Builders of chip-making tools and analytical instruments join their gas lines with 1/2 inch metal face seal fittings. They need a single-use metal gasket that seals such a joint from ultra-high vacuum to cylinder pressure. Fitters work in gloves in cramped cabinets, so the gasket must not depend on which way round it goes in.

The trade's interchangeable fitting fixes the surroundings. Two 316L glands carry facing beads on a 14.5 mm circle, 0.4 mm proud and 300 HV or harder. They are reused, so they must not be damaged. The gas passage is 10.2 mm. The gasket enters through a 7/8-14 UNF nut, minor diameter 20.3 to 20.7 mm, which centres both beads. The joint is tightened 45 degrees past finger tight, at 1.814 mm pitch.

The gas may be nitrogen, argon, helium, hydrogen, oxygen, silane, ammonia, or dry chlorine or hydrogen chloride. Nothing may shed into it. Only inert gases run hotter than 150 °C.

The maker is a small-metalware shop. It can pay for one dedicated tool but has no labour for finishing pieces singly. Its furnace runs stress relief; any other cycle must be specially set up or sent out.

| Item | Target or limit |
|---|---|
| Yearly volume | 200,000 |
| Pressure, as the glands | 241 bar at room temperature; 0.76 of that at 537 °C |
| Vacuum | 1e-9 mbar, after baking at 150 °C |
| Helium leak | 1e-10 std cm³/s at most |
| Length added between beads | 0.9 mm at most |
| Sound seat either side of the bead circle, at full play | 0.7 mm at least |
| Intrusion into the gas passage, at full play | None |
| Cost to make | Under 0.80 dollars |

## Design

**What the joint does to the gasket**

The fitting supplies the force, and the gasket has to yield to it. An eighth of a turn at 1.814 mm pitch advances the nut 1.814 × 45/360 = 0.23 mm. If nothing else stretched, each bead would sink 0.11 mm into the gasket. The beads stand 0.4 mm proud, so the gland faces stay clear of it.

Gas pressure pushes the glands apart with π/4 × 14.5² × 24.1 MPa = 4.0 kN, which the nuts carry. Seating the beads takes more. A contact band 0.5 mm wide at about 900 MPa needs π × 14.5 × 0.5 × 900 = 20 kN. That is an estimate, to be confirmed by leak tests. The gasket is therefore designed first to be indented and only then to hold pressure.

**One plain ring, or a ring with a holder**

A hollow spring ring needs a groove to sit in, and this fitting has none. It offers two opposed beads, and a flat ring suits them: the beads press on the same circle from both sides, so the ring is squeezed and not bent.

The real alternative is a flat ring with a sheet-metal clip that holds it to a gland during fitting. That would help in a cramped cabinet. It also adds a second piece, a joining operation and crevices to clean, which work against the 0.80 dollar aim. I choose the bare ring and let its rim centre it in the nut. The price is that the fitter must keep the ring seated until both beads touch. Whether gloved hands can do so in a cabinet is still open: it must be tried, and if rings slip out, a clip or a placing tool has to be added. Front and back are alike, so it cannot go in the wrong way round.

**A metal softer than the beads that the gas tolerates**

Copper indents easily, but it is a poor choice for ammonia and for 537 °C. Nickel is soft, stands the heat and forgives small scratches better than stainless steel. It costs more as strip and puts a second metal in the gas path. Silver plating on steel would ease the contact, but it adds a layer that can shed and that chlorine attacks.

I take bare 316L, the metal of the glands, in its softest state. The limit is 90 to 160 HV on the sealing faces against 300 HV or more on the beads, so the gasket takes the groove and the beads survive. The upper limit matters: at 160 HV the contact pressure is nearer 1,570 MPa, and the same 20 kN would make a band only about 0.3 mm wide.

**Rim and bore settle each other**

The ring must pass a 20.3 mm thread bore yet stay centred in one of 20.7 mm. An outside diameter of 19.8 mm leaves 0.25 mm a side in the tightest nut and 0.45 mm in the loosest.

That 0.45 mm sets the bore. To stay out of a 10.2 mm passage at full play, the bore must be at least 10.2 + 2 × 0.45 = 11.1 mm. I make it 11.2 mm, which leaves 0.05 mm at the worst side. A larger bore would clear the gas more easily but would take seat away from the bead. At 12 mm, only 7.25 − 6.0 − 0.2 − 0.45 = 0.6 mm of flat would remain inside the bead circle. At 11.2 mm it is 1.0 mm. Outside the circle there is 2.1 mm.

**Thick enough to keep metal between two grooves**

I start from 0.8 mm strip with a tolerance of +0/−0.03 mm. Electropolishing takes about 0.01 mm off each face, so the thinnest finished ring is about 0.75 mm. After tightening, 0.75 − 0.23 = 0.52 mm remains between the beads. Strip of 0.5 mm would leave less than 0.3 mm. Strip of 1.0 mm would exceed the length allowed between the beads.

Pressure is a light load by comparison. For an unclamped ring of 5.6 mm inner and 9.9 mm outer radius, the hoop stress at the bore is 24.1 × (9.9² + 5.6²)/(9.9² − 5.6²) = 47 MPa. Annealed 316L yields at 170 MPa or more at room temperature. At 537 °C the pressure falls to 0.76 of its value and the stress to 36 MPa, against a yield strength still near 100 MPa.

**Cut in one stroke, with the strip's own surface as the seal**

Turning from bar would need no die. But a facing cut leaves a fine spiral across the seat, which can become a leak path unless every ring is lapped, and the shop has no labour for that. At 200,000 a year I spend the one dedicated tool on a compound die.

The die cuts bore and rim in the same stroke, so they are concentric and the ring stays flat. The cut edge is π × (19.8 + 11.2) = 97 mm long. At 0.8 mm thick and about 500 MPa shear strength, it takes 39 kN. Strip 22.2 mm wide, fed at 21.0 mm pitch, leaves webs of 1.2 mm, or 1.5 thicknesses.

The bright-rolled faces become the sealing faces. The strip must therefore arrive soft, at Ra 0.25 µm or better and parallel within 0.025 mm, certified by coil. It is the only material bought for the ring itself.

**Edges first, softness last**

A burr could break off into the gas or scratch the sealing face of another ring. Tumbling in fine ceramic media rounds all four edges; the aim is 0.2 mm at the bore and 0.1 mm at the rim. Media reach a rim more easily than a bore, so the bore may come out sharper than drawn and the rim rounder. Both radii, and the finish of the faces, need checking on first samples.

Cutting and tumbling harden the steel, so the anneal follows them: washed rings, laid flat and apart, in vacuum at about 1,050 °C. No later step works the metal. Electropolishing then smooths the whole surface, with the contacts on the rim only, and passivation follows. The plain shape has no crevice to hold acid. After a final wash the rings are packed so that their faces cannot rub.

**Fitting it**

There is nothing to assemble. The fitter inspects both beads, takes the ring by its rim, lays it in the nut, screws the joint finger tight and turns the nut 45 degrees. The glands must not rotate against the ring, or both will gall. A helium test follows.

**Check against the brief**

- **Yearly volume, 200,000:** to be tested. The press makes a ring at each stroke, but furnace capacity is still to be arranged, as is a way to load trays and racks without handling rings singly.
- **Pressure and temperature:** met for ring strength, at 47 MPa cold and 36 MPa at 537 °C, against yield strengths of 170 and about 100 MPa. Sealing at both conditions is to be tested.
- **Gases:** met for corrosion, as 316L resists all those listed when dry and at up to 150 °C, and only inert ones run hotter. Shedding is to be tested by particle counts on washed rings. The wash must also be specified for high-pressure oxygen.
- **Vacuum and helium leak:** to be tested. Bare metal with no trapped volume serves both.
- **Length between beads:** met, 0.8 mm at most before tightening against 0.9 mm allowed.
- **Sound seat:** to be tested. The drawn flat gives 1.0 mm, but die roll about 0.4 mm wide at the bore may cut this to 0.8 mm on one face.
- **Passage clear:** to be tested. At nominal sizes the ring clears by 0.05 mm, but bore and outside diameter together may fall short by no more than 0.1 mm, so the die must hold them closely. First samples must be gauged before and after tightening, which may push the bore inwards. If it then intrudes, the bore must grow; 11.4 mm would still leave 0.7 mm of seat beside the die roll.
- **Cost:** not costed; strip, die, anneal and polishing must be priced against the 0.80 dollars before release. The single piece, the compound die and the unlapped faces serve it. It also depends on thousands of rings sharing a furnace load; a furnace charge laid on each ring would break it.

The weakest point is the anneal. The shop's usual stress relief would not soften the tumbled skin, so the furnace must be set to the full cycle or the lot sent out. Until sample rings are hardness tested on the bead circle, 160 HV is specified but not proven.

Two limits come with bare stainless steel. It does not flow enough to fill a scratch across the bead circle, so a dropped ring is scrap. Moist halogens pit it, so lines must be purged dry before they are opened.

design.py (build123d, millimetres) builds the pieces and their assembly, and ends with product, the parts list, where each made piece names the folder of its shop programs. Its other words: order: each copy with the way it comes from, and how far; stands: false if it is held, hung or bolted down; part_of: the larger machine; yearly: how many are made in a year; spec: the ratings, loads, sizes and flows of such a product.

FILE: design.py
"""Non-retained, unplated 316L gasket for a 1/2 inch metal face seal fitting."""
from build123d import *


OUTSIDE_D = 19.8  # face seal 1/2: centres in the 7/8-14 UNF female nut
BORE_D = 11.2  # face seal 1/2: stays clear of the glands' 10.2 passage
THICKNESS = 0.8
RIM_EDGE_R = 0.1
BORE_EDGE_R = 0.2
HARDNESS_HV = (90, 160)  # on the sealing faces; the glands' beads have 300 or more
FACE_RA_UM = 0.25  # at most
RATED_BAR = 241  # that of the 1/2 inch gland


def make_gasket():
    """Flat ring about Z; the glands' beads seal on its two faces, on a circle of 14.5."""
    with BuildPart() as gasket:
        with BuildSketch(Plane.XZ) as section:
            with Locations((BORE_D / 2, 0)):
                Rectangle((OUTSIDE_D - BORE_D) / 2, THICKNESS, align=Align.MIN)
            # Fits either way round: the back and its edges are like the front
            fillet(section.vertices().group_by(Axis.X)[-1], RIM_EDGE_R)
            fillet(section.vertices().group_by(Axis.X)[0], BORE_EDGE_R)
        revolve(axis=Axis.Z)
    return gasket.part


if __name__ == "__main__":
    assembly = Compound(children=[
        Location((0, THICKNESS / 2, OUTSIDE_D / 2), (90, 0, 0)) * make_gasket(),  # Gasket-1
    ])

product = {
    "name": "Metal face seal gasket, 1/2 inch",
    "yearly": 200000,
    "part_of": "1/2 inch metal face seal fitting",
    "stands": False,  # clamped between the fitting's beads
    # Dead soft; the finish is electropolished and passivated
    "pieces": {"Gasket": {"folder": "gasket", "material": "stainless steel 316L", "finish": "polished stainless steel"}},
    "order": [{"put": ["Gasket-1"]}],
    "spec": {
        "size": [OUTSIDE_D, THICKNESS, OUTSIDE_D],
        "grams": 1.3,
        "mates": [["Gasket-1", "face seal 1/2 gasket"]],
        "vacuum": ["Gasket-1"],
        "mbar": 1e-9,
        "bake_c": 150,
        "wetted": ["Gasket-1"],
        "meets": ["N2", "Ar", "He", "H2", "O2", "SiH4", "NH3", "dry Cl2", "dry HCl"],
        "bar": RATED_BAR,  # at room temperature; it falls to 0.76 of this at 537 C
        "range_c": [20, 537],
        # The two beads also pinch the ring with about 20 kN and are meant to indent it
        "loads": [{"in": "Gasket-1", "bar": RATED_BAR}],
    },
}
